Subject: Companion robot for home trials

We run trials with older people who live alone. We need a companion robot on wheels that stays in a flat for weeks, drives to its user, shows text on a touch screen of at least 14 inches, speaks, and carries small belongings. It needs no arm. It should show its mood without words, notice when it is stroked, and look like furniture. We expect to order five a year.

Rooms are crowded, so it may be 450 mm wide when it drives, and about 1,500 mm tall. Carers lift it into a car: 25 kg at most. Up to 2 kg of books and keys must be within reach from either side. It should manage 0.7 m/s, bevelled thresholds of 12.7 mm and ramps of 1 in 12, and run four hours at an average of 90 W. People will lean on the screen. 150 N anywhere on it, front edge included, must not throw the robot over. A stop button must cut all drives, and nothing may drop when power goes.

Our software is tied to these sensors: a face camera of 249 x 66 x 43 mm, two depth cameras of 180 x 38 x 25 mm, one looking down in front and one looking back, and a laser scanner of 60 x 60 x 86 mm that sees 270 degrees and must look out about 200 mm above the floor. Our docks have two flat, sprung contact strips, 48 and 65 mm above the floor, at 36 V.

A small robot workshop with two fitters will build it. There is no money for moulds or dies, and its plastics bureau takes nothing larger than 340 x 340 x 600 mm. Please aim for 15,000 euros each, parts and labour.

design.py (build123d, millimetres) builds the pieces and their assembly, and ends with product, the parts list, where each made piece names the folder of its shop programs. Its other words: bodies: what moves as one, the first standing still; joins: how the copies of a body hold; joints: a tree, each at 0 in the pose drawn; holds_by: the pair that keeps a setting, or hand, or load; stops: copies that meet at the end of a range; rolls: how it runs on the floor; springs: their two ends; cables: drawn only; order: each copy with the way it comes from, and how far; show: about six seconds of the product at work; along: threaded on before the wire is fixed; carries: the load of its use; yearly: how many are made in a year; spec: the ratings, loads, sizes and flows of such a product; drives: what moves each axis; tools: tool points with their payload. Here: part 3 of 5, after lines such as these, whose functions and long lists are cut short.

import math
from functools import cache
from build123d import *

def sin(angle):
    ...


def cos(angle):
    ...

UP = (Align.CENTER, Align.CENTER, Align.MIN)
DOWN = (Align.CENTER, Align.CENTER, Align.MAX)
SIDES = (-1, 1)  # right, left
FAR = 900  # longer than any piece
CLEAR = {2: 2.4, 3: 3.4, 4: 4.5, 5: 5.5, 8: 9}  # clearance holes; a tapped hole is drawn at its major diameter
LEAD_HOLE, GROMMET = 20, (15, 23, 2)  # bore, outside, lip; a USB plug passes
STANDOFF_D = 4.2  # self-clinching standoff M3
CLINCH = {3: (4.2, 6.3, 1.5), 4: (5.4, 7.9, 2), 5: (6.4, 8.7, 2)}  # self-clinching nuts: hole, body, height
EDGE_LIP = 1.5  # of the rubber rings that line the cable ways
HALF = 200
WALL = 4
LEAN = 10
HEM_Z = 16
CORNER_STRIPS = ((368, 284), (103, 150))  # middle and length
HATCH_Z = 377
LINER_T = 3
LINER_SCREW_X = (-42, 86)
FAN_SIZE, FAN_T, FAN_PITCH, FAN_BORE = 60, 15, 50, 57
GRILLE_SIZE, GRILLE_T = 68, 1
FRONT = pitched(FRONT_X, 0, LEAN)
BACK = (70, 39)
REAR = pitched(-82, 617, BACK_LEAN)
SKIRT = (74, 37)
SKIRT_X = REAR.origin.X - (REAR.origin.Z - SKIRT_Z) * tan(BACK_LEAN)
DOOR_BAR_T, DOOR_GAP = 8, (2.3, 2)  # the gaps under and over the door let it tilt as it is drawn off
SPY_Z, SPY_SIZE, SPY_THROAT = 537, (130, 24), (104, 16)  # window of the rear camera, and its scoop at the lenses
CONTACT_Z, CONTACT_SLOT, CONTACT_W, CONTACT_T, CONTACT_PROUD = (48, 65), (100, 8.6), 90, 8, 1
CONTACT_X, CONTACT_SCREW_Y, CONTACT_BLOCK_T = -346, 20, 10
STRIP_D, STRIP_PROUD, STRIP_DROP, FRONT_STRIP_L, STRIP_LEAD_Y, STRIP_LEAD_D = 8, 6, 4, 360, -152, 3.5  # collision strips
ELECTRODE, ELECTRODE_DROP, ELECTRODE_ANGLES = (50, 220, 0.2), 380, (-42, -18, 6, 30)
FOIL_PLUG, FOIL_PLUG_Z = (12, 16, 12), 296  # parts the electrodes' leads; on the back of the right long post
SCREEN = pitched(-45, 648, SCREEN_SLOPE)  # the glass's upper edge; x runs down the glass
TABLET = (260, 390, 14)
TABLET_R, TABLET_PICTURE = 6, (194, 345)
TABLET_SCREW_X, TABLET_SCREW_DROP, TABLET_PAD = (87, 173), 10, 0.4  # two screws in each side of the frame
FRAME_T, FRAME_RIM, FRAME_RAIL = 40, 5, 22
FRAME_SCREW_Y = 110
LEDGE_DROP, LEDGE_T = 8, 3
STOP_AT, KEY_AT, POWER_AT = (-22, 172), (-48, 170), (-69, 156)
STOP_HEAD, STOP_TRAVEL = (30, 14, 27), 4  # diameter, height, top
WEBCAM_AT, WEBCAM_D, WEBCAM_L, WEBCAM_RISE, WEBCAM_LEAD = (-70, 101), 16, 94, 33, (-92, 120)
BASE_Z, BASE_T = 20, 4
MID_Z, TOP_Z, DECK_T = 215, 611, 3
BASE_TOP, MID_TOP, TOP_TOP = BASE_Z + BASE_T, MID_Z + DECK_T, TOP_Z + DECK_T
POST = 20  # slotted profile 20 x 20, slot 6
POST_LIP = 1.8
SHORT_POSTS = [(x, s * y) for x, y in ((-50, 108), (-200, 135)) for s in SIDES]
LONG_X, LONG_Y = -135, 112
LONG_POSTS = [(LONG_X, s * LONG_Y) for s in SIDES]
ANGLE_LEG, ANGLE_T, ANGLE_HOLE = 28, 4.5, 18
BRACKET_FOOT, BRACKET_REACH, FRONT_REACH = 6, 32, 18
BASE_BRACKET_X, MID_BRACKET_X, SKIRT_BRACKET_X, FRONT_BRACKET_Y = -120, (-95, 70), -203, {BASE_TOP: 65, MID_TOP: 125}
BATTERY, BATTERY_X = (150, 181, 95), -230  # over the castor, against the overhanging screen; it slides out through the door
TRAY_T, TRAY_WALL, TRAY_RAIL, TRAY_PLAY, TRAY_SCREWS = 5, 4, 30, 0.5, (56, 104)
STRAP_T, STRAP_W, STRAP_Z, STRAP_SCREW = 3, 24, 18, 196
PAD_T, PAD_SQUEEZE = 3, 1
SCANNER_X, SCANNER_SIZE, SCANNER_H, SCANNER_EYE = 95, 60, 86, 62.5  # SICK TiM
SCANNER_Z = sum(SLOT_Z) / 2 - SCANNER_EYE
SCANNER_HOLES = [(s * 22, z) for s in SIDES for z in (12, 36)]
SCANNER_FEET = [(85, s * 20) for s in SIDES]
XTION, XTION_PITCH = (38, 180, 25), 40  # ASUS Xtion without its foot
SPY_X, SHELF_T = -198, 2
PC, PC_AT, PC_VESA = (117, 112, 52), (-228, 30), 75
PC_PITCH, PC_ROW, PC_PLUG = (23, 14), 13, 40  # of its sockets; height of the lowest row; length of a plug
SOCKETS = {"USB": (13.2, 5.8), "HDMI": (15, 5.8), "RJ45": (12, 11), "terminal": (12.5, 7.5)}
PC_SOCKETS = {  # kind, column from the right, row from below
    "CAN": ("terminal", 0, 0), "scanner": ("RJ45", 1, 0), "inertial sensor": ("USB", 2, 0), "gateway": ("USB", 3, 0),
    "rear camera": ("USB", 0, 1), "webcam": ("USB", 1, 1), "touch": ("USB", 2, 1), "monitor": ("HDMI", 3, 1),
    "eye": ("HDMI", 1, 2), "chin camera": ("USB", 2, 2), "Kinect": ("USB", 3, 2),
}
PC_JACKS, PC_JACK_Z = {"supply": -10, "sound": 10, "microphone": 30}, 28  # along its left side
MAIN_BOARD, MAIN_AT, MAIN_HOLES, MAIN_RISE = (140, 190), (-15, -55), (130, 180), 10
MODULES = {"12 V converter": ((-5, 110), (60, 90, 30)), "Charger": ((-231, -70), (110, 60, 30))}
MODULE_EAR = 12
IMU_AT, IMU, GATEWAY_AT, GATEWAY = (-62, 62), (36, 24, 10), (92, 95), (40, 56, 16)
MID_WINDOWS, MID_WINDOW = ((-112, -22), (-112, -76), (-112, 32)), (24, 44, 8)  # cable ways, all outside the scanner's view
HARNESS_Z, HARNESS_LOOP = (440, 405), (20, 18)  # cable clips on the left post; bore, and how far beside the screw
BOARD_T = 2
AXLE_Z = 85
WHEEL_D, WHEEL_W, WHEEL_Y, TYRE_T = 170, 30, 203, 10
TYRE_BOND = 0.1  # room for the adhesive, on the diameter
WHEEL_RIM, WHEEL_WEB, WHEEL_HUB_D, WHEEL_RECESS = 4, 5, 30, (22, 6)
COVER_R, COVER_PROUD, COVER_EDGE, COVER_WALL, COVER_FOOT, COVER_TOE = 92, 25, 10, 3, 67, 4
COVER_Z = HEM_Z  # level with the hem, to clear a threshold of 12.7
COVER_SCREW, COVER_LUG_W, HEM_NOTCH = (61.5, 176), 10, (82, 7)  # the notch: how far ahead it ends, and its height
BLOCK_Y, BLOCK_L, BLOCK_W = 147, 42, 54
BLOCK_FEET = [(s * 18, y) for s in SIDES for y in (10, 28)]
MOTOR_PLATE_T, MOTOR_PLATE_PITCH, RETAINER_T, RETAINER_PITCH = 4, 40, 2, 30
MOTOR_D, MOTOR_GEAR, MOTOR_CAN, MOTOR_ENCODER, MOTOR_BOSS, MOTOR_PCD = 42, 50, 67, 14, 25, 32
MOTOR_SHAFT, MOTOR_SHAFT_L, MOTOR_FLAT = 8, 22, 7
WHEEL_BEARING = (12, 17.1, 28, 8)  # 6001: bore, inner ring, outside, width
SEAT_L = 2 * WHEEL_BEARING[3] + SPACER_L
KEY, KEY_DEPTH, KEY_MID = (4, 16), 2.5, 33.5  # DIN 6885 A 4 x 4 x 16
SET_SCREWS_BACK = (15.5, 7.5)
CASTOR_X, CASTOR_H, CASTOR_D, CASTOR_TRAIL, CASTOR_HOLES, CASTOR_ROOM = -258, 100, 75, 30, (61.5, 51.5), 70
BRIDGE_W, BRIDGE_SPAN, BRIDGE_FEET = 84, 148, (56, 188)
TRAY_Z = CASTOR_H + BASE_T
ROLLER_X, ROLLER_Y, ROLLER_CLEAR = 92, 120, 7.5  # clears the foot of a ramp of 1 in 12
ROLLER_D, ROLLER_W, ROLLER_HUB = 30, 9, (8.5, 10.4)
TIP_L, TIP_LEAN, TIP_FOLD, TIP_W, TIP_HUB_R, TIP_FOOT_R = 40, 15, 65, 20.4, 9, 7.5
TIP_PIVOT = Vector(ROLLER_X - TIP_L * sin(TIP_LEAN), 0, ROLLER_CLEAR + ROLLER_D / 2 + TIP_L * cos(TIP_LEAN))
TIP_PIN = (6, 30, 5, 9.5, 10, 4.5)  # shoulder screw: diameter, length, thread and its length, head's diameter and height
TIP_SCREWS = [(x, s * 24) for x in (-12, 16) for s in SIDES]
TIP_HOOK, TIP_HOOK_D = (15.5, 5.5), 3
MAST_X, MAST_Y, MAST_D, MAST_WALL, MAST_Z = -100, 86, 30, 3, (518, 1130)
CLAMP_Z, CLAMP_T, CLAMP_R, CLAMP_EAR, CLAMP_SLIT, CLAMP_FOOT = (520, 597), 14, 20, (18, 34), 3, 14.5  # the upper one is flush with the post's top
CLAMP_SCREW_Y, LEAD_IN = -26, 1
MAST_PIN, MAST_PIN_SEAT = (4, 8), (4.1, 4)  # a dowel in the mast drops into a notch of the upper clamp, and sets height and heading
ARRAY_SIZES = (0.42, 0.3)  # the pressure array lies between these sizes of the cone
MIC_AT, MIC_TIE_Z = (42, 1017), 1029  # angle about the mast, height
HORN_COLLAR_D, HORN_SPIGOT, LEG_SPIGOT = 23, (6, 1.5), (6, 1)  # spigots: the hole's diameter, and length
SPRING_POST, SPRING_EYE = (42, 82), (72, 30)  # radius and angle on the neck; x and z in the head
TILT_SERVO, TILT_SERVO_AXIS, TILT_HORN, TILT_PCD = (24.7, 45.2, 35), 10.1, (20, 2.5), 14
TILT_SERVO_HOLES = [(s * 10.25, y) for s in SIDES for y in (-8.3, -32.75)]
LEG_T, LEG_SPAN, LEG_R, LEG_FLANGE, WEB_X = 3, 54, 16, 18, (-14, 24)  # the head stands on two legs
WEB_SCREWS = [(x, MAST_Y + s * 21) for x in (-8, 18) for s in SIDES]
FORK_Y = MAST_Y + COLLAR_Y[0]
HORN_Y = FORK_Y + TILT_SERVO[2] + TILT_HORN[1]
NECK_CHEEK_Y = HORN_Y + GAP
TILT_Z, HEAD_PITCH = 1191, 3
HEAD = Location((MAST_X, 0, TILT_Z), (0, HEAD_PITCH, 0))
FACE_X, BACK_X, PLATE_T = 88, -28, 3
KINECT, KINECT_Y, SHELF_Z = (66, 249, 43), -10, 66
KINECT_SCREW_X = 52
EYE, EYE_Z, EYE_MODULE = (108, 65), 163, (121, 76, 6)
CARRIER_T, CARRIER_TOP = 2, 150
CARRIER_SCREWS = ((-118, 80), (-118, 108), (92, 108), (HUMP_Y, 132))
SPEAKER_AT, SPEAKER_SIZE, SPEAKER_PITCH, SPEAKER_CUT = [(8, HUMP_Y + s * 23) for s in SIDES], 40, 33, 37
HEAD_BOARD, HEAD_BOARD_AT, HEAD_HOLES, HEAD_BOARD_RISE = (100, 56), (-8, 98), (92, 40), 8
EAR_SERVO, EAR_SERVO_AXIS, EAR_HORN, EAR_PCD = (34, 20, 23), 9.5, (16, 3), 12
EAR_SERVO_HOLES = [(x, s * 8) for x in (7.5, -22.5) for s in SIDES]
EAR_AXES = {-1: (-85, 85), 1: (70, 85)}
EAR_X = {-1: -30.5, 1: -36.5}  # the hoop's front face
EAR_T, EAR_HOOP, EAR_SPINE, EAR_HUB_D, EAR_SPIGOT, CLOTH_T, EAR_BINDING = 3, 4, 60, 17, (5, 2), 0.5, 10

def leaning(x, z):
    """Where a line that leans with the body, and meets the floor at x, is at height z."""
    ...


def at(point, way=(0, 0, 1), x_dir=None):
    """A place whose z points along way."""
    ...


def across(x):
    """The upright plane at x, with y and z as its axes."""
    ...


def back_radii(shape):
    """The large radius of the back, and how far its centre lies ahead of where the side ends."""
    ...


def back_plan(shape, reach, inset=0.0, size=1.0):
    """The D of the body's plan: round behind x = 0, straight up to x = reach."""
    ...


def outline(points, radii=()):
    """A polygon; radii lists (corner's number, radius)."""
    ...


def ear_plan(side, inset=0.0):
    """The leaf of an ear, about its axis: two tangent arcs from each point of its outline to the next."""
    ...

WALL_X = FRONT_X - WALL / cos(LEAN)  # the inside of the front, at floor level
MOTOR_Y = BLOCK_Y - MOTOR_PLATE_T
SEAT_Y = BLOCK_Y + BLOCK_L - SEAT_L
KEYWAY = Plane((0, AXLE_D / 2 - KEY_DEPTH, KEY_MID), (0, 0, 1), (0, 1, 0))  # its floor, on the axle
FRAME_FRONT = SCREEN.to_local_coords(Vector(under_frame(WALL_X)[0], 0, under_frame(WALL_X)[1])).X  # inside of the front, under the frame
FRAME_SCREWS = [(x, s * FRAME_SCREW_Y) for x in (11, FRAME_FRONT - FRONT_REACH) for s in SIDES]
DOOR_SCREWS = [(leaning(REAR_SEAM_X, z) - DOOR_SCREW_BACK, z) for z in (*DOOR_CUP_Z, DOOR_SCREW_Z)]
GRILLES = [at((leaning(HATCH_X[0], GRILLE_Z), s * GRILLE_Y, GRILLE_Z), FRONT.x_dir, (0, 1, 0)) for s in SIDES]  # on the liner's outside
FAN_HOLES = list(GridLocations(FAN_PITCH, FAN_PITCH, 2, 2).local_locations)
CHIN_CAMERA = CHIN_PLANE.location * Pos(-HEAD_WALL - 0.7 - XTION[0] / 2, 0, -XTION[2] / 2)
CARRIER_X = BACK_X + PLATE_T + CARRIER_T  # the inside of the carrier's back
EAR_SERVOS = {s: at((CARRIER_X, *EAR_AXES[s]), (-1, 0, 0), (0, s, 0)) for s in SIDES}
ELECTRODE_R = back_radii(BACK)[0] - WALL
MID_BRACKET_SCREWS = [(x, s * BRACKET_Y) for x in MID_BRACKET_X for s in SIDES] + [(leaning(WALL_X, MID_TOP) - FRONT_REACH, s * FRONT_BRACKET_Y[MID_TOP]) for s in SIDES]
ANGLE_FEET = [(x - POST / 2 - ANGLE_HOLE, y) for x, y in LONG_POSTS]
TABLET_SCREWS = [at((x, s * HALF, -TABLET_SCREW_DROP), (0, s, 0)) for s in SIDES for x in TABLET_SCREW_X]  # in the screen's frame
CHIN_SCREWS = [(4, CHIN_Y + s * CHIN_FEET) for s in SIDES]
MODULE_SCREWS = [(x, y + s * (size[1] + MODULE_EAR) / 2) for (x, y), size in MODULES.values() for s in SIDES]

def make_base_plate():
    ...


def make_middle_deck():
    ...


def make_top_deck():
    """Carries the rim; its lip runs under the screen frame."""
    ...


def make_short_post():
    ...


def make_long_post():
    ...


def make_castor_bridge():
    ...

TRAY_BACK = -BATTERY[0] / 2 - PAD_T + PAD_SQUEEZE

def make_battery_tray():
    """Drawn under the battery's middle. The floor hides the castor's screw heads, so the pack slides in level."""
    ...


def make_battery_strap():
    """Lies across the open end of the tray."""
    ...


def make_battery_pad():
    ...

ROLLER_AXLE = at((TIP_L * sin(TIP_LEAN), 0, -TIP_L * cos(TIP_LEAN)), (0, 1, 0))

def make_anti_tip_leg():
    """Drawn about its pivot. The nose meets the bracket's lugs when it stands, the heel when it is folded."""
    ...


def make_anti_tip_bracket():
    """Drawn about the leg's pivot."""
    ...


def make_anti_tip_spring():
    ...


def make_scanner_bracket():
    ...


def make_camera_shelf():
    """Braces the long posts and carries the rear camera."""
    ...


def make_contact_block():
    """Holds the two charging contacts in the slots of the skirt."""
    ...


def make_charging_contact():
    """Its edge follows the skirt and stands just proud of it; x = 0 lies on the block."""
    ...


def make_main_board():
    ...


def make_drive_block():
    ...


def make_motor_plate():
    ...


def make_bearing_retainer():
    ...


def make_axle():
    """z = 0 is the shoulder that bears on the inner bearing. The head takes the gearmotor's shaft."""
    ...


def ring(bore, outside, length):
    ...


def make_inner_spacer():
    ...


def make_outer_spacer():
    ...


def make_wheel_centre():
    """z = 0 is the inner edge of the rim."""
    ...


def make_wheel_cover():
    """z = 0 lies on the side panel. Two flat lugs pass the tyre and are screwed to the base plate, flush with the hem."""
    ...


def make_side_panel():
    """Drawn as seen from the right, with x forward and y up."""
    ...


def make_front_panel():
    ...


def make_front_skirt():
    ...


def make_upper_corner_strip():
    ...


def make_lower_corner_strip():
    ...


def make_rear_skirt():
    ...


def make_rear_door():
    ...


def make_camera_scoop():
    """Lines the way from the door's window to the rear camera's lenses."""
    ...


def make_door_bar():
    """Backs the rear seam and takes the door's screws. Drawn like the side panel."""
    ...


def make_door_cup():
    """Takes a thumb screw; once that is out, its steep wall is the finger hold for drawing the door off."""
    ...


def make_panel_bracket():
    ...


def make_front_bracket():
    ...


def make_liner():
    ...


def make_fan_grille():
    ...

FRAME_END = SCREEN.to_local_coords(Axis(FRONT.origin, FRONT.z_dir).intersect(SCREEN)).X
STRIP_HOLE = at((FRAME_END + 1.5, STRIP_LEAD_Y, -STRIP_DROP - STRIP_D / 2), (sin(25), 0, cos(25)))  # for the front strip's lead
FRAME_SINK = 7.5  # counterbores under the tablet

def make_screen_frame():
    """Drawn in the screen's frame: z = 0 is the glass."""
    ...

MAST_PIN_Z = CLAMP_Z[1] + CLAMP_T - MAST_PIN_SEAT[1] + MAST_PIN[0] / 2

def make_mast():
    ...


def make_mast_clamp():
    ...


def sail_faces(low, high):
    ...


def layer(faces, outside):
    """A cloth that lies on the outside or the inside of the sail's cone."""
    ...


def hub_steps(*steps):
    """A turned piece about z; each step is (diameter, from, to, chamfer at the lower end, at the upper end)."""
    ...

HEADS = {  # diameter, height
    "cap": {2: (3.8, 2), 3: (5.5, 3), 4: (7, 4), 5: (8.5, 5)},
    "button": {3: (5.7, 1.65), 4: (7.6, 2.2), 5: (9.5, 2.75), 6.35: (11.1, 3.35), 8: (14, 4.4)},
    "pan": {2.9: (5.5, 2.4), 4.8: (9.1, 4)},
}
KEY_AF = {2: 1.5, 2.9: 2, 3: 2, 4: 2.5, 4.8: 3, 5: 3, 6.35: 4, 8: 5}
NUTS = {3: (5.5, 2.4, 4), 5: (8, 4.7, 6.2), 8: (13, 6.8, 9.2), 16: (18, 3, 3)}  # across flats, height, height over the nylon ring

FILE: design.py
THUMBS = {3: (6, 12, 7.5, 2.5), 4: (8, 16, 9.5, 3.5)}  # thumb screws: collar, knurl, height of the head, height of the knurl


@cache
def screw(head, d, length):
    """The head bears on z = 0; a countersunk head or a set screw ends there."""
    with BuildPart() as bolt:
        Cylinder(d / 2, length, align=DOWN)
        if head == "countersunk":
            Cone(d / 2, 1.12 * d, 0.62 * d, align=DOWN)
        elif head != "set":
            wide, high = HEADS[head][d]
            Cylinder(wide / 2, high, align=UP)
            fillet(bolt.edges().sort_by(Axis.Z)[-1], high * (0.1 if head == "cap" else 0.6))
        with BuildSketch(bolt.faces().sort_by(Axis.Z)[-1]):
            RegularPolygon(KEY_AF[d] / 2, 6, major_radius=False)
        extrude(amount=-0.4 * d, mode=Mode.SUBTRACT)
    return bolt.part


@cache
def nut(d):
    with BuildPart() as hexagon:
        with BuildSketch():
            RegularPolygon(NUTS[d][0] / 2, 6, major_radius=False)
            Circle(d / 2, mode=Mode.SUBTRACT)
        extrude(amount=NUTS[d][1])
        add(ring(d, 0.9 * NUTS[d][0] + 0.1, NUTS[d][2]))
    return hexagon.part


@cache
def clinch_nut(d):
    """The body stands on z = 0."""
    hole, body, high = CLINCH[d]
    with BuildPart() as clinch:
        Cylinder(body / 2, high, align=UP)
        Cylinder(hole / 2, 0.9, align=DOWN)
        Hole(d / 2)
    return clinch.part


def edge_ring(window, t):
    """Lines a cable way; z = 0 is the underside of the sheet."""
    long, wide, corner = window
    with BuildPart() as lining:
        with BuildSketch(Plane.XY.offset(-EDGE_LIP)):
            RectangleRounded(long + 2 * EDGE_LIP, wide + 2 * EDGE_LIP, corner + EDGE_LIP)
            RectangleRounded(long - 2, wide - 2, corner - 1, mode=Mode.SUBTRACT)
        extrude(amount=t + 2 * EDGE_LIP)
        with BuildSketch():
            Rectangle(FAR, FAR)
            RectangleRounded(*window, mode=Mode.SUBTRACT)
        extrude(amount=t, mode=Mode.SUBTRACT)
    return lining.part


def make_mast_bush():
    """z = 0 is the tube's end."""
    bore = MAST_D - 2 * MAST_WALL
    with BuildPart() as bush:
        Cylinder(MAST_D / 2 - 1.5, 2, align=UP)
        Cylinder(bore / 2, 3, align=DOWN)
        Hole(bore / 2 - 1.5)
        fillet(bush.edges().group_by(Axis.Z)[-1].sort_by(SortBy.RADIUS)[0], 1.5)
    return bush.part


CLIP_BAND = 1.5


def make_cable_clip():
    bore, aside = HARNESS_LOOP
    with BuildPart() as clip:
        with BuildSketch(Plane.XZ):
            with Locations((-aside, 0)):
                Rectangle(aside + 6, CLIP_BAND, align=Align.MIN)
            with Locations((-aside, bore / 2 + CLIP_BAND)):
                Circle(bore / 2 + CLIP_BAND)
                Circle(bore / 2 - 0.05, mode=Mode.SUBTRACT)
        extrude(amount=5, both=True)
        Hole(5.3 / 2)
    return clip.part


@cache
def insert(d, length):
    with BuildPart() as bush:
        Cylinder(d / 2 + 0.5, length, align=DOWN)
        Hole(d / 2)
    return bush.part


def inner_ring(bearing):
    return ring(bearing[0], bearing[1], bearing[3])


def outer_ring(bearing):
    return ring(bearing[1] + 0.2, bearing[2], bearing[3])


def make_hammer_nut():
    """The slot runs along x. The sprung ball keeps the nut at its height until the screw comes."""
    with BuildPart() as hammer:
        with Locations((-4, 0)):
            Box(11.5, 10, 3.1, align=(Align.MIN, Align.CENTER, Align.MAX))
            chamfer(hammer.edges().filter_by(Axis.X).group_by(Axis.Z)[0], 1.1)
            Box(11.5, 5.8, 1.3, align=(Align.MIN, Align.CENTER, Align.MIN))
        with Locations((5.2, 0, -2.8)):
            Sphere(1.5)
        Hole(5 / 2)
    return hammer.part


def thumb_screw(d, length):
    """The collar bears on z = 0 and holds the knurl out where fingers reach it."""
    collar, knurl, high, thick = THUMBS[d]
    return hub_steps((d, -length, 0, 0.3, 0), (collar, 0, high - thick), (knurl, high - thick, high, 0.4, 0.4))


def shoulder_screw(d, length, thread, thread_l, head_d, head_h):
    """The shoulder's end seats on z = 0."""
    with BuildPart() as bolt:
        add(hub_steps((thread, -thread_l, 0, 0.3, 0), (d, 0, length), (head_d, length, length + head_h, 0, 0.3)))
        with BuildSketch(Plane.XY.offset(length + head_h)):
            RegularPolygon(KEY_AF[thread] / 2, 6, major_radius=False)
        extrude(amount=-head_h / 2, mode=Mode.SUBTRACT)
    return bolt.part


def make_roller_hub():
    with BuildPart() as hub:
        Cylinder(ROLLER_HUB[0] / 2, ROLLER_HUB[1])
        Hole(5 / 2)
    return hub.part


def make_roller():
    with BuildPart() as roller:
        Cylinder(ROLLER_D / 2, ROLLER_W)
        fillet(roller.edges().filter_by(GeomType.CIRCLE), 2)
        Hole(ROLLER_HUB[0] / 2 + 0.1)
    return roller.part


def ear_binding(side):
    """A tape folded round the hoop and both cloths; z = 0 is the hoop's front."""
    with BuildPart() as tape:
        extrude(Plane.XY.offset(2 * CLOTH_T) * ear_plan(side), amount=EAR_T + 4 * CLOTH_T, dir=(0, 0, -1))
        extrude(Plane.XY.offset(CLOTH_T) * ear_plan(side, CLOTH_T), amount=EAR_T + 2 * CLOTH_T, dir=(0, 0, -1), mode=Mode.SUBTRACT)
        extrude(ear_plan(side, EAR_BINDING), amount=2 * EAR_T, both=True, mode=Mode.SUBTRACT)
    return tape.part


def make_pressure_array():
    with BuildPart() as array:
        add(layer([max(sail_faces(*ARRAY_SIZES), key=lambda face: face.area)], outside=False))
    return array.part


def make_corner_angle():
    """Stands on z = 0 against a post at x = 0."""
    with BuildPart() as angle:
        with BuildSketch(Plane.XZ):
            add(outline([(0, 0), (0, ANGLE_LEG), (-ANGLE_T, ANGLE_LEG), (-ANGLE_LEG, ANGLE_T), (-ANGLE_LEG, 0)]))
        extrude(amount=POST / 2, both=True)
        with Locations((-ANGLE_T, 0, ANGLE_T)):
            Box(ANGLE_LEG, POST - 5, ANGLE_LEG, align=(Align.MAX, Align.CENTER, Align.MIN), mode=Mode.SUBTRACT)
        with Locations((-ANGLE_HOLE, 0), at((0, 0, ANGLE_HOLE), (1, 0, 0))):
            Hole(CLEAR[5] / 2)
    return angle.part


def make_gearbox():
    with BuildPart() as box:
        Cylinder(MOTOR_D / 2, MOTOR_GEAR, align=DOWN)
        chamfer(box.edges().filter_by(GeomType.CIRCLE), 0.4)
        Cylinder(MOTOR_BOSS / 2, 2.5, align=UP)
        Hole(MOTOR_SHAFT / 2 + 0.1, depth=8)
        with PolarLocations(MOTOR_PCD / 2, 4):
            Hole(4 / 2, depth=8)
    return box.part


def make_motor():
    with BuildPart() as motor:
        with Locations((0, 0, -MOTOR_GEAR)):
            Cylinder(MOTOR_D / 2 - 0.1, MOTOR_CAN, align=DOWN)
            fillet(motor.edges().sort_by(Axis.Z)[0], 1.2)
            Cylinder(MOTOR_D / 2 - 2, MOTOR_CAN + MOTOR_ENCODER, align=DOWN)  # encoder
        with Locations((0, MOTOR_D / 2 - 3, -MOTOR_GEAR - MOTOR_CAN - MOTOR_ENCODER / 2)):
            Box(15, 6, 6, align=(Align.CENTER, Align.MIN, Align.CENTER))  # six-way socket
    return motor.part


def make_motor_shaft():
    with BuildPart() as shaft:
        with Locations((0, 0, MOTOR_SHAFT_L)):
            Cylinder(MOTOR_SHAFT / 2, MOTOR_SHAFT_L + 8, align=DOWN)
        with Locations((0, MOTOR_FLAT - MOTOR_SHAFT / 2, MOTOR_SHAFT_L)):
            Box(MOTOR_SHAFT, MOTOR_SHAFT, 16, align=(Align.CENTER, Align.MIN, Align.MAX), mode=Mode.SUBTRACT)
    return shaft.part


def make_grommet():
    """z = 0 is the underside of the sheet."""
    bore, outside, lip = GROMMET
    with BuildPart() as grommet:
        with Locations((0, 0, -lip)):
            add(ring(bore, outside, DECK_T + 2 * lip))
        fillet(grommet.edges().filter_by(GeomType.CIRCLE), 0.8)
        add(ring(LEAD_HOLE, outside + 1, DECK_T), mode=Mode.SUBTRACT)
    return grommet.part


def make_key():
    with BuildPart() as key:
        with BuildSketch():
            SlotOverall(KEY[1], KEY[0])
        extrude(amount=KEY[0])
    return key.part


def make_tyre():
    with BuildPart() as tyre:
        add(ring(WHEEL_D - 2 * TYRE_T + TYRE_BOND, WHEEL_D, WHEEL_W))
        fillet(tyre.edges().filter_by(GeomType.CIRCLE).group_by(SortBy.RADIUS)[-1], 6)
    return tyre.part


CASTOR_SHEET, CASTOR_RACE, CASTOR_HUB = 2.5, (50, 9), 32
CASTOR_AXLE = at((-CASTOR_TRAIL, 0, CASTOR_D / 2 - CASTOR_H), (0, 1, 0))


def make_castor_plate():
    with BuildPart() as plate:
        Box(77, 67, CASTOR_SHEET, align=DOWN)
        fillet(plate.edges().filter_by(Axis.Z), 6)
        with GridLocations(*CASTOR_HOLES, 2, 2):
            Hole(8.2 / 2)
        Cylinder(CASTOR_RACE[0] / 2 - 2, CASTOR_SHEET + CASTOR_RACE[1] / 2 - 0.2, align=DOWN)
        Cylinder(5, 2 * CASTOR_SHEET + CASTOR_RACE[1] + 1, align=DOWN)  # king pin
        with Locations((0, 0, -2 * CASTOR_SHEET - CASTOR_RACE[1] - 0.2)):
            Cylinder(7.5, 2.4, align=DOWN)
    return plate.part

def make_castor_fork():
    top = -CASTOR_SHEET - CASTOR_RACE[1]
    with BuildPart() as fork:
        with BuildSketch(Plane.XZ):
            add(outline([(CASTOR_RACE[0] / 2, top), (-CASTOR_RACE[0] / 2, top), (-CASTOR_TRAIL - 12, CASTOR_AXLE.position.Z - 10), (-CASTOR_TRAIL + 5, CASTOR_AXLE.position.Z - 10), (CASTOR_RACE[0] / 2, top - 9)], [(2, 8), (3, 12)]))
        extrude(amount=CASTOR_HUB / 2 + CASTOR_SHEET, both=True)
        with Locations((0, 0, top - CASTOR_SHEET)):
            Box(FAR, CASTOR_HUB, FAR, align=DOWN, mode=Mode.SUBTRACT)
        with Locations((0, 0, top)):
            Cylinder(CASTOR_RACE[0] / 2, CASTOR_RACE[1] / 2, align=UP)
            Hole(5.1, depth=CASTOR_RACE[1])
        with Locations(CASTOR_AXLE):
            Cylinder(4, CASTOR_HUB + 2 * CASTOR_SHEET + 8)
    return fork.part


def make_castor_wheel():
    with BuildPart() as wheel:
        with Locations(CASTOR_AXLE):
            Cylinder(CASTOR_D / 2, 25)
            fillet(wheel.edges().filter_by(GeomType.CIRCLE), 4)
            with Locations(*[(0, 0, s * 12.5) for s in SIDES]):
                Cylinder(CASTOR_D / 3, 15, mode=Mode.SUBTRACT)
            Cylinder(9, CASTOR_HUB - 0.4)
            Hole(4.1)
    return wheel.part


def case(size, radius=3):
    with BuildPart() as box:
        Box(*size, align=UP)
        fillet(box.edges().filter_by(Axis.Z), radius)
    return box.part


BATTERY_PLUG, BATTERY_HANDLE = (-45, -BATTERY[1] / 2 - 8, BATTERY[2] - 22), (24, 100, 12, 58)  # reach, width, depth, height


def make_battery():
    reach, wide, deep, high = BATTERY_HANDLE
    with BuildPart() as pack:
        add(case(BATTERY, 5))
        chamfer(pack.faces().sort_by(Axis.Z)[0].edges(), 3)
        with Locations(BATTERY_PLUG):
            Box(24, 8, 10, align=(Align.CENTER, Align.MIN, Align.CENTER))  # keyed socket
        with BuildSketch(Plane.XY.offset(high)), Locations((-BATTERY[0] / 2, 0)):  # the handle faces the door
            RectangleRounded(2 * reach, wide, 14)
            RectangleRounded(2 * reach - 10, wide - 10, 9, mode=Mode.SUBTRACT)
        extrude(amount=deep / 2, both=True)
    return pack.part


def make_scanner():
    with BuildPart() as scanner:
        add(case((SCANNER_SIZE, SCANNER_SIZE, 48), 4))
        with Locations((0, 0, 48)):
            Cone(SCANNER_SIZE / 2 - 2, SCANNER_SIZE / 2 - 6, SCANNER_H - 48, align=UP)
        fillet(scanner.edges().sort_by(Axis.Z)[-1], 4)
        with Locations(across(-SCANNER_SIZE / 2)), Locations(*SCANNER_HOLES):
            Hole(3 / 2, depth=6)
        with Locations(*[(8, s * 10) for s in SIDES]):
            Cylinder(6, 12, align=DOWN)  # M12 sockets: supply and Ethernet
    return scanner.part


PC_FOOT = 4


def pc_socket(name):
    """Where a socket lies on the computer's front, as (y, z)."""
    _, column, row = PC_SOCKETS[name]
    return PC_PITCH[0] * (column - 1.5), PC_ROW + PC_PITCH[1] * row


def make_computer():
    with BuildPart() as pc:
        with Locations((0, 0, PC_FOOT)):
            add(case((*PC[:2], PC[2] - PC_FOOT), 10))
        with GridLocations(PC_VESA, PC_VESA, 2, 2):
            Cylinder(6, PC_FOOT, align=UP)
            Hole(4 / 2, depth=7)
        with Locations((0, 0, PC[2])), GridLocations(0, 8, 1, 11):
            Box(PC[0] - 24, 3, 3, align=DOWN, mode=Mode.SUBTRACT)  # fins
        with BuildSketch(across(PC[0] / 2)):
            for name, (kind, *_) in PC_SOCKETS.items():
                with Locations(pc_socket(name)):
                    Rectangle(*SOCKETS[kind])
        extrude(amount=-9, mode=Mode.SUBTRACT)
        with Locations(*[at((x, PC[1] / 2, PC_JACK_Z), (0, 1, 0)) for x in PC_JACKS.values()]):
            Hole(6 / 2, depth=9)
    return pc.part


def module(name):
    """A potted converter with fins and two ears."""
    long, wide, high = MODULES[name][1]
    with BuildPart() as unit:
        add(case((long, wide, high)))
        with Locations((0, 0, high)), GridLocations(7, 0, long // 7 - 1, 1):
            Box(3.5, wide, 5, align=DOWN, mode=Mode.SUBTRACT)
        with BuildSketch():
            RectangleRounded(20, wide + 2 * MODULE_EAR, 4)
            with GridLocations(0, wide + MODULE_EAR, 1, 2):
                Circle(CLEAR[4] / 2, mode=Mode.SUBTRACT)
        extrude(amount=3)
    return unit.part


TABLET_HOLES = [Pos(-TABLET[0] / 2, 0) * place * Pos(0, 0, TABLET[1] / 2 + TABLET_PAD - HALF) for place in TABLET_SCREWS]


def make_tablet():
    with BuildPart() as tablet:
        with BuildSketch():
            RectangleRounded(*TABLET[:2], TABLET_R)
        extrude(amount=-TABLET[2])
        Box(*TABLET_PICTURE, 1, align=DOWN, mode=Mode.SUBTRACT)
        with Locations(*[(s * (TABLET[0] + TABLET_PICTURE[0]) / 4, 0) for s in SIDES]):  # camera and home button
            Hole(3, depth=0.3)
        with Locations(*TABLET_HOLES):
            Cylinder(3.5, TABLET_PAD, align=DOWN)
            Hole(3 / 2, depth=7)
    return tablet.part


def make_tablet_display():
    with BuildPart() as display:
        Box(*TABLET_PICTURE, 1, align=DOWN)
    return display.part


def make_depth_camera():
    """Looks along x."""
    with BuildPart() as camera:
        with BuildSketch(Plane.YZ), Locations((0, XTION[2] / 2)):
            RectangleRounded(*XTION[1:], 12)
        extrude(amount=XTION[0] / 2, both=True)
        with Locations(across(XTION[0] / 2)), Locations(*[(y, XTION[2] / 2) for y in (-38, 11, 38)]):
            Hole(6, depth=2)  # projector, colour and infrared lens
        with GridLocations(0, XTION_PITCH, 1, 2):
            Hole(3 / 2, depth=6)
    return camera.part


def make_kinect():
    with BuildPart() as kinect:
        Box(*KINECT, align=UP)
        with Locations(across(KINECT[0] / 2)):
            with Locations((-90, KINECT[2] / 2)):
                CounterBoreHole(6, 11, 1, depth=3)  # colour camera
            with Locations((-5, KINECT[2] / 2)):
                Box(62, 24, 1, mode=Mode.SUBTRACT)  # infrared emitters
            with Locations((108, KINECT[2] / 2)):
                Hole(6, depth=0.5)  # the round light
            with Locations((-72, KINECT[2] / 2)):
                Hole(1.2, depth=0.5)  # the camera's lamp
        with Locations((KINECT_SCREW_X - FACE_X + KINECT[0] / 2, 0)):
            Hole(6.35 / 2, depth=7)  # 1/4-20
    return kinect.part


def make_eye_display():
    """z = 0 lies on the back of the face plate."""
    with BuildPart() as display:
        Box(*EYE_MODULE, align=DOWN)
        with BuildSketch():
            RectangleRounded(*EYE, 2)
        extrude(amount=PLATE_T)
    return display.part


SPEAKER_FLANGE = 2


def make_loudspeaker():
    with BuildPart() as speaker:
        add(case((SPEAKER_SIZE, SPEAKER_SIZE, SPEAKER_FLANGE)))
        Cone(12, SPEAKER_CUT / 2 - 0.3, 8, align=DOWN)
        with Locations((0, 0, -8)):
            Cylinder(15, 10, align=DOWN)
        with Locations((0, 0, SPEAKER_FLANGE)):
            Cone(6, 16, 6, align=DOWN, mode=Mode.SUBTRACT)
        with GridLocations(SPEAKER_PITCH, SPEAKER_PITCH, 2, 2):
            Hole(3.2 / 2)
    return speaker.part


def make_tilt_servo():
    """z = 0 is its back; the output's axis is z."""
    with BuildPart() as servo:
        with Locations((0, TILT_SERVO_AXIS - TILT_SERVO[1] / 2)):
            add(case(TILT_SERVO))
        Hole(6, depth=0.5)
        with Locations((0, 0, TILT_SERVO[2])):
            CounterBoreHole(4.05, TILT_HORN[0] / 2 + 0.3, 2.1, depth=6)
        with Locations(*TILT_SERVO_HOLES):
            Hole(2 / 2, depth=4)
    return servo.part


def horn(d, thick, pcd, thread, spigot):
    """A servo's output; z = 0 is its face."""
    with BuildPart() as disc:
        Cylinder(d / 2, thick, align=DOWN)
        with PolarLocations(pcd / 2, 4):
            Hole(thread / 2, depth=thick)
        Cylinder(4, thick + 3.5, align=DOWN)
        Hole(spigot[0] / 2, depth=spigot[1] + 0.5)
    return disc.part


def make_tilt_horn():
    return horn(TILT_HORN[0], TILT_HORN[1] + 2, TILT_PCD, 3, HORN_SPIGOT)


def make_ear_servo():
    """z = 0 is the face that the output stands on."""
    with BuildPart() as servo:
        with Locations((EAR_SERVO_AXIS - EAR_SERVO[0] / 2, 0, -EAR_SERVO[2])):
            add(case(EAR_SERVO, 1))
        CounterBoreHole(4.05, EAR_HORN[0] / 2 + 0.2, 0.6, depth=4.5)
        with Locations(*EAR_SERVO_HOLES):
            Hole(2 / 2, depth=6)
    return servo.part


def make_ear_horn():
    return horn(EAR_HORN[0], EAR_HORN[1] + 0.5, EAR_PCD, 2, EAR_SPIGOT)


def make_fan():
    with BuildPart() as fan:
        add(case((FAN_SIZE, FAN_SIZE, FAN_T), 4))
        Hole(FAN_BORE / 2)
        with Locations(*FAN_HOLES):
            Hole(4.3 / 2)  # the screws cut their own thread
        Cylinder(13, FAN_T - 1, align=UP)
        Box(FAN_BORE + 1, 3, 2, align=UP)
        Box(3, FAN_BORE + 1, 2, align=UP)
        with Locations((0, 0, FAN_T / 2 + 1)), PolarLocations(19, 7):
            Box(16, 13, 1, rotation=(35, 0, 0))
    return fan.part


def make_stop_body():
    with BuildPart() as body:
        Cylinder(10, 5, align=UP)
        fillet(body.edges().sort_by(Axis.Z)[-1], 1.2)
        Cylinder(8, 9.5, align=DOWN)
        with Locations((0, 0, 5)):
            Hole(6.7, depth=5)
    return body.part


def make_stop_head():
    with BuildPart() as head:
        with Locations((0, 0, STOP_HEAD[2])):
            Cylinder(STOP_HEAD[0] / 2, STOP_HEAD[1], align=DOWN)
            fillet(head.edges().sort_by(Axis.Z)[-1], 7)
            Cylinder(6.6, STOP_HEAD[2] - STOP_TRAVEL, align=DOWN)
    return head.part


def make_stop_contacts():
    with BuildPart() as block:
        with Locations((0, 0, -9.5)):
            Box(20, 20, 6, align=DOWN)
            Box(17.3, 17.8, 18.5, align=DOWN)
        with Locations((0, 0, -28)), GridLocations(9, 13, 2, 2):
            Box(2.8, 0.5, 6, align=DOWN)
    return block.part


def panel_switch(bezel):
    """For a 16 mm hole; z = 0 is the panel's front."""
    with BuildPart() as switch:
        Cylinder(9, bezel, align=UP)
        chamfer(switch.edges().sort_by(Axis.Z)[-1], 0.8)
        Cylinder(8, 15, align=DOWN)
        Cylinder(7, 26, align=DOWN)
        with Locations((0, 0, bezel)):
            Hole(7.2, depth=0.5)
            Cylinder(6, 1)
    return switch.part


def make_key_switch():
    with BuildPart() as switch:
        add(panel_switch(7))
        with Locations((0, 0, 7)):
            Box(8, 1.6, 10, mode=Mode.SUBTRACT)
    return switch.part


def make_switch_key():
    """Drawn on the key switch."""
    with BuildPart() as key:
        with BuildSketch(Plane.XZ):
            with Locations((0, 2)):
                Rectangle(8, 9, align=(Align.CENTER, Align.MIN))
            with Locations((0, 19)):
                RectangleRounded(18, 18, 6)
            with Locations((0, 23)):
                Circle(2, mode=Mode.SUBTRACT)
        extrude(amount=1.6 / 2, both=True)
    return key.part


def make_webcam():
    with BuildPart() as webcam:
        with Locations(at((0, 0, WEBCAM_RISE), (0, 1, 0))):
            Cylinder(WEBCAM_D / 2, WEBCAM_L)
        fillet(webcam.edges().filter_by(GeomType.CIRCLE), 3)
        Box(12, 24, WEBCAM_RISE, align=UP)
        with Locations(at((WEBCAM_D / 2 * cos(40), 0, WEBCAM_RISE + WEBCAM_D / 2 * sin(40)), (cos(40), 0, sin(40)))):
            Hole(3.5, depth=2)
    return webcam.part


MIC_STEM, MIC_BALL = 6, 13


def make_microphone():
    """Drawn about the mast's axis."""
    with BuildPart() as microphone:
        with Locations((MAST_D / 2 + MIC_BALL / 2 + 0.2, 0, MIC_AT[1])):
            Sphere(MIC_BALL / 2)
        with Locations((MAST_D / 2 + MIC_STEM / 2, 0, MIC_AT[1])):
            Cylinder(MIC_STEM / 2, MIC_TIE_Z + 4 - MIC_AT[1], align=UP)
    return microphone.part


def make_cable_tie():
    turn = math.degrees(math.acos((MAST_D - MIC_STEM) / (MAST_D + MIC_STEM)))
    with BuildPart() as tie:
        with BuildSketch():
            for extra, mode in ((1, Mode.ADD), (0, Mode.SUBTRACT)):
                big, small, apart = MAST_D / 2 + extra, MIC_STEM / 2 + extra, (MAST_D + MIC_STEM) / 2
                with BuildLine():
                    round_mast = CenterArc((0, 0), big, turn, 360 - 2 * turn)
                    round_stem = CenterArc((apart, 0), small, -turn, 2 * turn)
                    Line(round_mast @ 0, round_stem @ 1)
                    Line(round_mast @ 1, round_stem @ 0)
                make_face(mode=mode)
        extrude(amount=2.5 / 2, both=True)
    return tie.part


def make_front_strip():
    with BuildPart() as strip:
        Box(STRIP_PROUD, FRONT_STRIP_L, STRIP_D, align=(Align.MIN, Align.CENTER, Align.MAX))
        fillet(strip.edges().filter_by(Axis.Y).group_by(Axis.X)[-1], STRIP_D / 2 - 0.5)
    return strip.part


def make_rear_strip():
    reach = -COVER_FOOT - 3 - SKIRT_X
    with BuildPart() as strip:
        extrude(back_plan(SKIRT, reach, -STRIP_PROUD), amount=STRIP_D, dir=(0, 0, 1))
        fillet([e for e in strip.edges() if e.center().X < reach - 1 and abs(e.tangent_at().Z) < 0.1], STRIP_D / 2 - 0.5)
        extrude(back_plan(SKIRT, reach + 1), amount=STRIP_D, dir=(0, 0, 1), mode=Mode.SUBTRACT)
    return strip.part


def make_electrode():
    """Drawn about the axis of the door's large radius."""
    with BuildPart() as foil:
        with BuildSketch(Plane.XZ), Locations((-ELECTRODE_R, 0)):
            Rectangle(ELECTRODE[2], ELECTRODE[1], align=Align.MIN)
        revolve(axis=Axis.Z, revolution_arc=math.degrees(ELECTRODE[0] / ELECTRODE_R))
    return foil.part


# ---------------------------------------------------------------- places; of a pair, the right one comes first

FLIP = Rot(180, 0, 0)


def axial(side, y, height=0.0):
    return at((0, side * y, AXLE_Z + height), (0, side, 0), (-side, 0, 0))


def both_axles(*ys, spots=(Pos(),)):
    return [axial(s, y) * spot for s in SIDES for y in ys for spot in spots]


def grid(x, y):
    return GridLocations(x, y, 2 if x else 1, 2 if y else 1).local_locations


def circle(d):
    return PolarLocations(d / 2, 4).local_locations


def from_above(points, z):
    return [Pos(x, y, z) for x, y in points]


def from_below(points, z):
    return [Pos(x, y, z) * FLIP for x, y in points]


def from_behind(points, x):
    return [at((x, y, z), (-1, 0, 0), (0, 1, 0)) for y, z in points]


def upright(side, y, thick):
    """For a flat piece that is drawn as seen from the right, and whose outer face lies at y."""
    return Plane.XZ.offset(y - thick if side < 0 else -y).location


def on_side(x, side, z):
    return Pos(x, side * (HALF - WALL), z) * Rot(0, 0, 90 * side)


CASTOR, BRIDGE = Pos(CASTOR_X, 0, CASTOR_H), Pos(CASTOR_X, 0, BASE_TOP)
MAST, LEDGE, TABLET_AT = Pos(MAST_X, MAST_Y), SCREEN.offset(-LEDGE_DROP).location, SCREEN.location * Pos(TABLET[0] / 2, 0)
FORK = at((MAST_X, FORK_Y, TILT_Z), (0, -1, 0), (1, 0, 0))
TILT = HEAD * at((0, HORN_Y, 0), (0, 1, 0), (-1, 0, 0))  # the face of the tilt servo's horn
PIVOT = TILT * Pos(0, 0, MAST_Y - LEG_SPAN / 2 - LEG_T - HORN_Y)
NECK_CHEEK = at((MAST_X, NECK_CHEEK_Y, TILT_Z), (0, 1, 0), (-1, 0, 0))
SPRING_EYE_PLACE = HEAD * at((SPRING_EYE[0], MAST_Y + LEG_SPAN / 2, SPRING_EYE[1]), (0, -1, 0))
TIPS = [Pos(TIP_PIVOT.X, s * ROLLER_Y, TIP_PIVOT.Z) for s in SIDES]
TIP_PINS = [place * at((0, s * TIP_PIN[1] / 2, 0), (0, -s, 0)) for s, place in zip(SIDES, TIPS)]  # the shoulder's end; the heads lie inboard
TRAY = Pos(BATTERY_X, 0, TRAY_Z)
STRAP = TRAY * at((TRAY_BACK, 0, STRAP_Z), (-1, 0, 0), (0, 1, 0))
COVER_FEET = grid(2 * COVER_SCREW[0], 2 * COVER_SCREW[1])
EARS = [HEAD * across(EAR_X[s]).location * Pos(*EAR_AXES[s]) for s in SIDES]
EAR_DRIVES = [HEAD * EAR_SERVOS[s] for s in SIDES]
SPY_CAMERA = Pos(SPY_X, 0, SPY_Z - XTION[2] / 2) * Rot(0, 0, 180)
FACE = HEAD * across(FACE_X - PLATE_T).location
SHELF_SCREW_Z = SPY_Z - XTION[2] / 2 - 28
SWITCHES = [LEDGE * Pos(*spot) for spot in (STOP_AT, KEY_AT, POWER_AT)]
SPEAKERS = [HEAD * place for place in from_above(SPEAKER_AT, CARRIER_TOP + CARRIER_T)]
ELECTRODES = [REAR.location * Pos(back_radii(BACK)[1], 0, -ELECTRODE_DROP) * Rot(0, 0, angle) for angle in ELECTRODE_ANGLES]
STRIP_LEAD = SCREEN.location * STRIP_HOLE
FOIL_PLUG_PLACE = Pos(LONG_X - (POST + FOIL_PLUG[0]) / 2, -LONG_Y, FOIL_PLUG_Z)
FRAME_EDGE = Location(SCREEN.from_local_coords((FRAME_END, 0, 0)), (0, LEAN, 0))

DECK_BRACKETS = [on_side(x, s, z) for x, z in ((BASE_BRACKET_X, BASE_TOP), (SKIRT_BRACKET_X, BASE_TOP), *((x, MID_TOP) for x in MID_BRACKET_X)) for s in SIDES]
LINER_BRACKETS = [on_side(x, s, HATCH_Z) * FLIP for x in LINER_SCREW_X for s in SIDES]
FRONT_BRACKETS = [Pos(leaning(WALL_X, z), s * y, z) for z, y in FRONT_BRACKET_Y.items() for s in SIDES]
FRAME_BRACKETS = [SCREEN.location * Pos(FRAME_FRONT, s * FRAME_SCREW_Y, -FRAME_T) * FLIP for s in SIDES]
BRACKET_FEET = [place * Pos(-reach, 0) for places, reach in ((DECK_BRACKETS[:4], BRACKET_REACH), (FRONT_BRACKETS[:2], FRONT_REACH)) for place in places]  # screwed from under the base
BRACKET_INSERTS = [place * Pos(-reach, 0) * FLIP for places, reach in ((LINER_BRACKETS, BRACKET_REACH), (FRAME_BRACKETS, FRONT_REACH)) for place in places] + [place * FLIP for place in BRACKET_FEET]
POST_FRONT = across(LONG_X + POST / 2).location * Pos(LONG_Y, 0)  # of the left post
CABLE_CLIPS = [POST_FRONT * Pos(0, z) * Rot(0, 0, 180 * k) for k, z in enumerate(HARNESS_Z)]
HAMMER_NUTS = [
    *from_behind([(y, z) for z in (MID_TOP + ANGLE_HOLE, SHELF_SCREW_Z) for x, y in LONG_POSTS], LONG_X - POST / 2 + POST_LIP),
    *(POST_FRONT * Pos(0, z + CLAMP_T / 2, -POST_LIP) for z in CLAMP_Z),
    *(at((LONG_X, LONG_Y - POST / 2 + POST_LIP, z + CLAMP_T / 2), (0, -1, 0), (1, 0, 0)) for z in CLAMP_Z),
    *(POST_FRONT * Pos(0, z, -POST_LIP) for z in HARNESS_Z),
]
DECK_NUTS = from_below(MODULE_SCREWS + MID_BRACKET_SCREWS, MID_Z) + [SCREEN.location * place for place in from_below(FRAME_SCREWS[:2], -FRAME_T - DECK_T)]
CARRIER_NUTS = [
    *(HEAD * place for place in from_above(WEB_SCREWS + CHIN_SCREWS, SHELF_Z)),
    *(place * spot * Pos(0, 0, -CARRIER_T) * FLIP for place in SPEAKERS for spot in grid(SPEAKER_PITCH, SPEAKER_PITCH)),
    *(HEAD * place * FLIP for place in from_behind(CARRIER_SCREWS, CARRIER_X)),
]
MAIN_POSTS = [Pos(*MAIN_AT, MID_Z) * spot for spot in grid(*MAIN_HOLES)]
HEAD_BOARD_PLACE = HEAD * across(CARRIER_X - CARRIER_T).location * Pos(*HEAD_BOARD_AT)
HEAD_POSTS = [HEAD_BOARD_PLACE * spot for spot in grid(*HEAD_HOLES)]
DOOR_PLACES = [at((x, s * (HALF - WALL), z), (0, s, 0)) for s in SIDES for x, z in DOOR_SCREWS]
DOOR_CUPS = [place for k, place in enumerate(DOOR_PLACES) if k % 3 < 2]

if __name__ == "__main__":
    assembly = Compound(children=[
        Pos(0, 0, BASE_Z) * make_base_plate(),  # Base plate-1
        *[place * make_drive_block() for place in both_axles(BLOCK_Y)],  # Drive block
        *[place * screw("button", 5, 12) for place in from_below([(x, s * (BLOCK_Y + y)) for s in SIDES for x, y in BLOCK_FEET], BASE_Z)],  # Drive block screw
        *[place * inner_ring(WHEEL_BEARING) for place in both_axles(SEAT_Y, SEAT_Y + SEAT_L - WHEEL_BEARING[3])],  # Wheel bearing inner ring
        *[place * outer_ring(WHEEL_BEARING) for place in both_axles(SEAT_Y, SEAT_Y + SEAT_L - WHEEL_BEARING[3])],  # Wheel bearing outer ring
        *[place * make_inner_spacer() for place in both_axles(SEAT_Y + WHEEL_BEARING[3], SEAT_Y + SEAT_L)],  # Inner spacer
        *[place * make_outer_spacer() for place in both_axles(SEAT_Y + WHEEL_BEARING[3])],  # Outer spacer
        *[place * make_bearing_retainer() for place in both_axles(SEAT_Y + SEAT_L)],  # Bearing retainer
        *[place * screw("button", 3, 8) for place in both_axles(SEAT_Y + SEAT_L + RETAINER_T, spots=grid(RETAINER_PITCH, RETAINER_PITCH))],  # Retainer screw
        *[place * make_axle() for place in both_axles(SEAT_Y)],  # Axle
        *[axial(s, SEAT_Y - back, MOTOR_FLAT - MOTOR_SHAFT / 2 + 6) * Rot(-90, 0, 0) * screw("set", 5, 6) for s in SIDES for back in SET_SCREWS_BACK],  # Set screw
        *[place * KEYWAY.location * make_key() for place in both_axles(SEAT_Y)],  # Axle key
        *[place * Rot(0, 0, 90) * make_wheel_centre() for place in both_axles(WHEEL_Y - WHEEL_W / 2)],  # Wheel centre
        *[place * make_tyre() for place in both_axles(WHEEL_Y - WHEEL_W / 2)],  # Tyre
        *[place * ring(5.3, 15, 1) for place in both_axles(WHEEL_Y + WHEEL_W / 2 - WHEEL_RECESS[1])],  # Wheel washer
        *[place * screw("button", 5, 12) for place in both_axles(WHEEL_Y + WHEEL_W / 2 - WHEEL_RECESS[1] + 1)],  # Wheel screw
        *[place * make_motor_plate() for place in both_axles(MOTOR_Y)],  # Motor plate
        *[place * make_gearbox() for place in both_axles(MOTOR_Y)],  # Gearbox
        *[place * make_motor() for place in both_axles(MOTOR_Y)],  # Motor
        *[place * make_motor_shaft() for place in both_axles(MOTOR_Y)],  # Motor shaft
        *[place * screw("cap", 4, 10) for place in both_axles(BLOCK_Y, spots=circle(MOTOR_PCD))],  # Motor screw
        *[place * FLIP * screw("cap", 4, 12) for place in both_axles(MOTOR_Y, spots=grid(MOTOR_PLATE_PITCH, MOTOR_PLATE_PITCH))],  # Motor plate screw
        BRIDGE * make_castor_bridge(),  # Castor bridge-1
        *[BRIDGE * spot * Pos(0, 0, BASE_T) * screw("button", 4, 8) for spot in grid(*BRIDGE_FEET)],  # Bridge screw
        CASTOR * make_castor_plate(),  # Castor plate-1
        CASTOR * make_castor_fork(),  # Castor fork-1
        CASTOR * make_castor_wheel(),  # Castor wheel-1
        *[CASTOR * spot * Pos(0, 0, BASE_T) * screw("button", 8, 16) for spot in grid(*CASTOR_HOLES)],  # Castor screw
        *[CASTOR * spot * Pos(0, 0, -CASTOR_SHEET) * FLIP * nut(8) for spot in grid(*CASTOR_HOLES)],  # Castor nut
        TRAY * make_battery_tray(),  # Battery tray-1
        *[CASTOR * spot * Pos(0, 0, BASE_T + TRAY_T) * screw("countersunk", 4, 10) for spot in grid(*TRAY_SCREWS)],  # Tray screw
        *[STRAP * spot * insert(4, 6) for spot in grid(STRAP_SCREW, 0)],  # Tray insert
        TRAY * Pos(0, 0, TRAY_T) * make_battery(),  # Battery-1
        STRAP * Pos(0, 0, -PAD_T) * make_battery_pad(),  # Battery pad-1
        STRAP * make_battery_strap(),  # Battery strap-1
        *[STRAP * spot * Pos(0, 0, STRAP_T) * thumb_screw(4, 10) for spot in grid(STRAP_SCREW, 0)],  # Strap screw
        *[place * make_anti_tip_bracket() for place in TIPS],  # Anti-tip bracket
        *[place * spot * screw("button", 4, 10) for place in TIPS for spot in from_above(TIP_SCREWS, BASE_TOP + BRACKET_FOOT - TIP_PIVOT.Z)],  # Anti-tip screw
        *[place * make_anti_tip_leg() for place in TIPS],  # Anti-tip leg
        *[place * shoulder_screw(*TIP_PIN) for place in TIP_PINS],  # Anti-tip pivot
        *[place * FLIP * ring(5.3, 10, 1) for place in TIP_PINS],  # Anti-tip washer
        *[place * Pos(0, 0, -1) * FLIP * nut(5) for place in TIP_PINS],  # Anti-tip nut
        *[place * Pos(TIP_HOOK[0], 0, TIP_HOOK[1]) * make_anti_tip_spring() for place in TIPS],  # Anti-tip spring
        *[place * ROLLER_AXLE * make_roller_hub() for place in TIPS],  # Roller hub
        *[place * ROLLER_AXLE * make_roller() for place in TIPS],  # Roller
        *[place * ROLLER_AXLE * Pos(0, 0, -TIP_W / 2) * FLIP * insert(5, 5) for place in TIPS],  # Roller insert
        *[place * ROLLER_AXLE * Pos(0, 0, TIP_W / 2) * screw("countersunk", 5, 20) for place in TIPS],  # Roller screw
        Pos() * make_scanner_bracket(),  # Scanner bracket-1
        *[place * clinch_nut(4) for place in from_above(SCANNER_FEET, BASE_TOP + DECK_T)],  # Scanner bracket nut
        *[place * screw("button", 4, 10) for place in from_below(SCANNER_FEET, BASE_Z)],  # Scanner bracket screw
        Pos(SCANNER_X, 0, SCANNER_Z) * make_scanner(),  # Laser scanner-1
        *[place * screw("button", 3, 8) for place in from_behind([(y, SCANNER_Z + z) for y, z in SCANNER_HOLES], SCANNER_X - SCANNER_SIZE / 2 - DECK_T)],  # Scanner screw
        Pos(CONTACT_X, 0, BASE_TOP) * make_contact_block(),  # Contact block-1
        *[place * screw("pan", 2.9, 13) for place in from_below([(CONTACT_X + CONTACT_BLOCK_T / 2, s * 30) for s in SIDES], BASE_Z)],  # Contact block screw
        *[Pos(CONTACT_X, 0, z) * make_charging_contact() for z in CONTACT_Z],  # Charging contact
        *[across(CONTACT_X + CONTACT_BLOCK_T).location * Pos(s * CONTACT_SCREW_Y, z) * screw("button", 3, 16) for z in CONTACT_Z for s in SIDES],  # Contact screw
        *[place * make_short_post() for place in from_above(SHORT_POSTS, BASE_TOP)],  # Short post
        *[place * make_long_post() for place in from_above(LONG_POSTS, BASE_TOP)],  # Long post
        *[place * screw("button", 5, 16) for place in from_below(SHORT_POSTS + LONG_POSTS, BASE_Z) + from_above(SHORT_POSTS, MID_TOP) + from_above(LONG_POSTS, TOP_TOP)],  # Post screw
        *[Plane(place.position, (0, 0, -1), Plane(place).z_dir).location * make_hammer_nut() for place in HAMMER_NUTS],  # Hammer nut
        Pos(0, 0, MID_Z) * make_middle_deck(),  # Middle deck-1
        *[place * clinch_nut(4) for place in DECK_NUTS],  # Deck nut
        *[place * edge_ring(MID_WINDOW, DECK_T) for place in from_above(MID_WINDOWS, MID_Z)],  # Deck grommet
        *[Pos(x - POST / 2, y, MID_TOP) * make_corner_angle() for x, y in LONG_POSTS],  # Corner angle
        *[place * screw("button", 5, 10) for place in from_above(ANGLE_FEET, MID_TOP + ANGLE_T)],  # Angle foot screw
        *[place * clinch_nut(5) for place in from_below(ANGLE_FEET, MID_Z)],  # Angle nut
        *[place * Pos(0, 0, POST_LIP + ANGLE_T) * screw("button", 5, 10) for place in HAMMER_NUTS[:2]],  # Angle screw
        Pos(*PC_AT, MID_TOP) * make_computer(),  # Computer-1
        *[Pos(*PC_AT, MID_Z) * spot * FLIP * screw("button", 4, 8) for spot in grid(PC_VESA, PC_VESA)],  # Computer screw
        *[place * ring(3, STANDOFF_D, MAIN_RISE) for place in MAIN_POSTS],  # Main board standoff
        Pos(*MAIN_AT, MID_Z + MAIN_RISE) * make_main_board(),  # Main board-1
        *[place * Pos(0, 0, MAIN_RISE + BOARD_T) * screw("button", 3, 6) for place in MAIN_POSTS],  # Main board screw
        Pos(*MODULES["12 V converter"][0], MID_TOP) * module("12 V converter"),  # Converter 12 V-1
        Pos(*MODULES["Charger"][0], MID_TOP) * module("Charger"),  # Charger-1
        *[place * screw("button", 4, 8) for place in from_above(MODULE_SCREWS, MID_TOP + 3)],  # Converter screw
        Pos(*IMU_AT, MID_TOP) * case(IMU),  # Inertial sensor-1

        Pos(*GATEWAY_AT, MID_TOP) * case(GATEWAY),  # Radio gateway-1
        FOIL_PLUG_PLACE * case(FOIL_PLUG, 1),  # Foil plug-1
        Pos() * make_camera_shelf(),  # Camera shelf-1
        *[place * Pos(0, 0, POST_LIP + SHELF_T) * ring(5.3, 10, 1) for place in HAMMER_NUTS[2:4]],  # Shelf washer
        *[place * Pos(0, 0, POST_LIP + SHELF_T + 1) * screw("button", 5, 8) for place in HAMMER_NUTS[2:4]],  # Shelf screw
        *[place * make_depth_camera() for place in (SPY_CAMERA, HEAD * CHIN_CAMERA)],  # Depth camera
        *[place * spot * Pos(0, 0, -SHELF_T) * FLIP * screw("button", 3, 6) for place in (SPY_CAMERA, HEAD * CHIN_CAMERA) for spot in grid(0, XTION_PITCH)],  # Camera screw
        Pos() * make_top_deck(),  # Top deck-1
        Pos(*WEBCAM_LEAD, TOP_Z) * make_grommet(),  # Grommet-1
        *[MAST * Pos(0, 0, z) * make_mast_clamp() for z in CLAMP_Z],  # Mast clamp
        *[place * Pos(0, 0, POST_LIP + CLAMP_FOOT) * screw("cap", 5, 20) for place in HAMMER_NUTS[4:8]],  # Clamp foot screw
        *[MAST * at((CLAMP_EAR[0] / 2, CLAMP_SCREW_Y, z + CLAMP_T / 2), (1, 0, 0)) * screw("cap", 5, 20) for z in CLAMP_Z],  # Clamp screw
        MAST * Pos(0, 0, MAST_Z[0]) * make_mast(),  # Mast-1
        MAST * Pos(0, 0, MAST_Z[0]) * FLIP * make_mast_bush(),  # Mast bush-1
        MAST * at((0, MAST_D / 2 - MAST_WALL, MAST_PIN_Z), (0, 1, 0)) * hub_steps((MAST_PIN[0], 0, MAST_PIN[1], 0.4, 0.4)),  # Mast pin-1
        *[place * make_cable_clip() for place in CABLE_CLIPS],  # Cable clip
        *[place * Pos(0, 0, CLIP_BAND) * screw("button", 5, 6) for place in CABLE_CLIPS],  # Clip screw
        *[place * make_panel_bracket() for place in DECK_BRACKETS + LINER_BRACKETS],  # Panel bracket
        *[place * make_front_bracket() for place in FRONT_BRACKETS + FRAME_BRACKETS],  # Front bracket
        *[place * Pos(0, 0, -BASE_T) * FLIP * screw("button", 4, 10) for place in BRACKET_FEET],  # Lower bracket screw
        *[place * screw("button", 4, 12) for place in from_above(MID_BRACKET_SCREWS, MID_TOP + BRACKET_FOOT)],  # Upper bracket screw
        *[place * insert(4, 6) for place in BRACKET_INSERTS],  # Bracket insert
        *[upright(s, HALF, WALL) * make_side_panel() for s in SIDES],  # Side panel
        *[upright(s, HALF - WALL, DOOR_BAR_T) * make_door_bar() for s in SIDES],  # Door bar
        *[place * insert(3, 6) for place in DOOR_PLACES],  # Door insert
        Pos() * make_front_panel(),  # Front panel-1
        Pos() * make_front_skirt(),  # Front skirt-1
        *[FRONT.location * Pos(0, s * HALF, CORNER_STRIPS[0][0]) * Rot(90 - 90 * s, 0, 0) * make_upper_corner_strip() for s in SIDES],  # Upper corner strip
        *[FRONT.location * Pos(0, s * HALF, CORNER_STRIPS[1][0]) * Rot(90 - 90 * s, 0, 0) * make_lower_corner_strip() for s in SIDES],  # Lower corner strip
        *[place * make_wheel_cover() for place in both_axles(HALF)],  # Wheel cover
        *[Pos(0, 0, COVER_Z) * spot * FLIP * screw("countersunk", 3, 8) for spot in COVER_FEET],  # Cover screw
        Pos() * make_liner(),  # Liner-1
        *[place * Pos(0, 0, LINER_T) * screw("button", 4, 8) for place in BRACKET_INSERTS[:4]],  # Liner screw
        *[place * Pos(0, 0, -FAN_T) * make_fan() for place in GRILLES],  # Fan
        *[place * Pos(0, 0, LINER_T) * make_fan_grille() for place in GRILLES],  # Fan grille
        *[place * spot * Pos(0, 0, LINER_T + GRILLE_T) * screw("pan", 4.8, 16) for place in GRILLES for spot in FAN_HOLES],  # Fan screw
        SCREEN.location * make_screen_frame(),  # Screen frame-1
        *[SCREEN.location * place * ring(4.3, 9, 0.8) for place in from_above(FRAME_SCREWS, -TABLET[2] - FRAME_SINK)],  # Frame washer
        *[SCREEN.location * place * screw("cap", 4, 25) for place in from_above(FRAME_SCREWS, 0.8 - TABLET[2] - FRAME_SINK)],  # Frame screw
        TABLET_AT * make_tablet(),  # Tablet-1
        TABLET_AT * make_tablet_display(),  # Tablet display-1
        *[SCREEN.location * place * screw("countersunk", 3, 10) for place in TABLET_SCREWS],  # Tablet screw
        FRAME_EDGE * Pos(0, 0, -STRIP_DROP) * make_front_strip(),  # Front collision strip-1
        Pos() * make_rear_skirt(),  # Rear skirt-1
        Pos(SKIRT_X, 0, HEM_Z) * make_rear_strip(),  # Rear collision strip-1
        Pos() * make_rear_door(),  # Rear door-1
        Pos() * make_camera_scoop(),  # Camera scoop-1
        *[place * make_electrode() for place in ELECTRODES],  # Touch electrode
        *[place * make_door_cup() for place in DOOR_CUPS],  # Door cup
        *[place * Pos(0, 0, 1.5) * thumb_screw(3, 8) for place in DOOR_CUPS],  # Cup screw
        *[place * Pos(0, 0, WALL) * thumb_screw(3, 10) for place in DOOR_PLACES[2::3]],  # Door screw
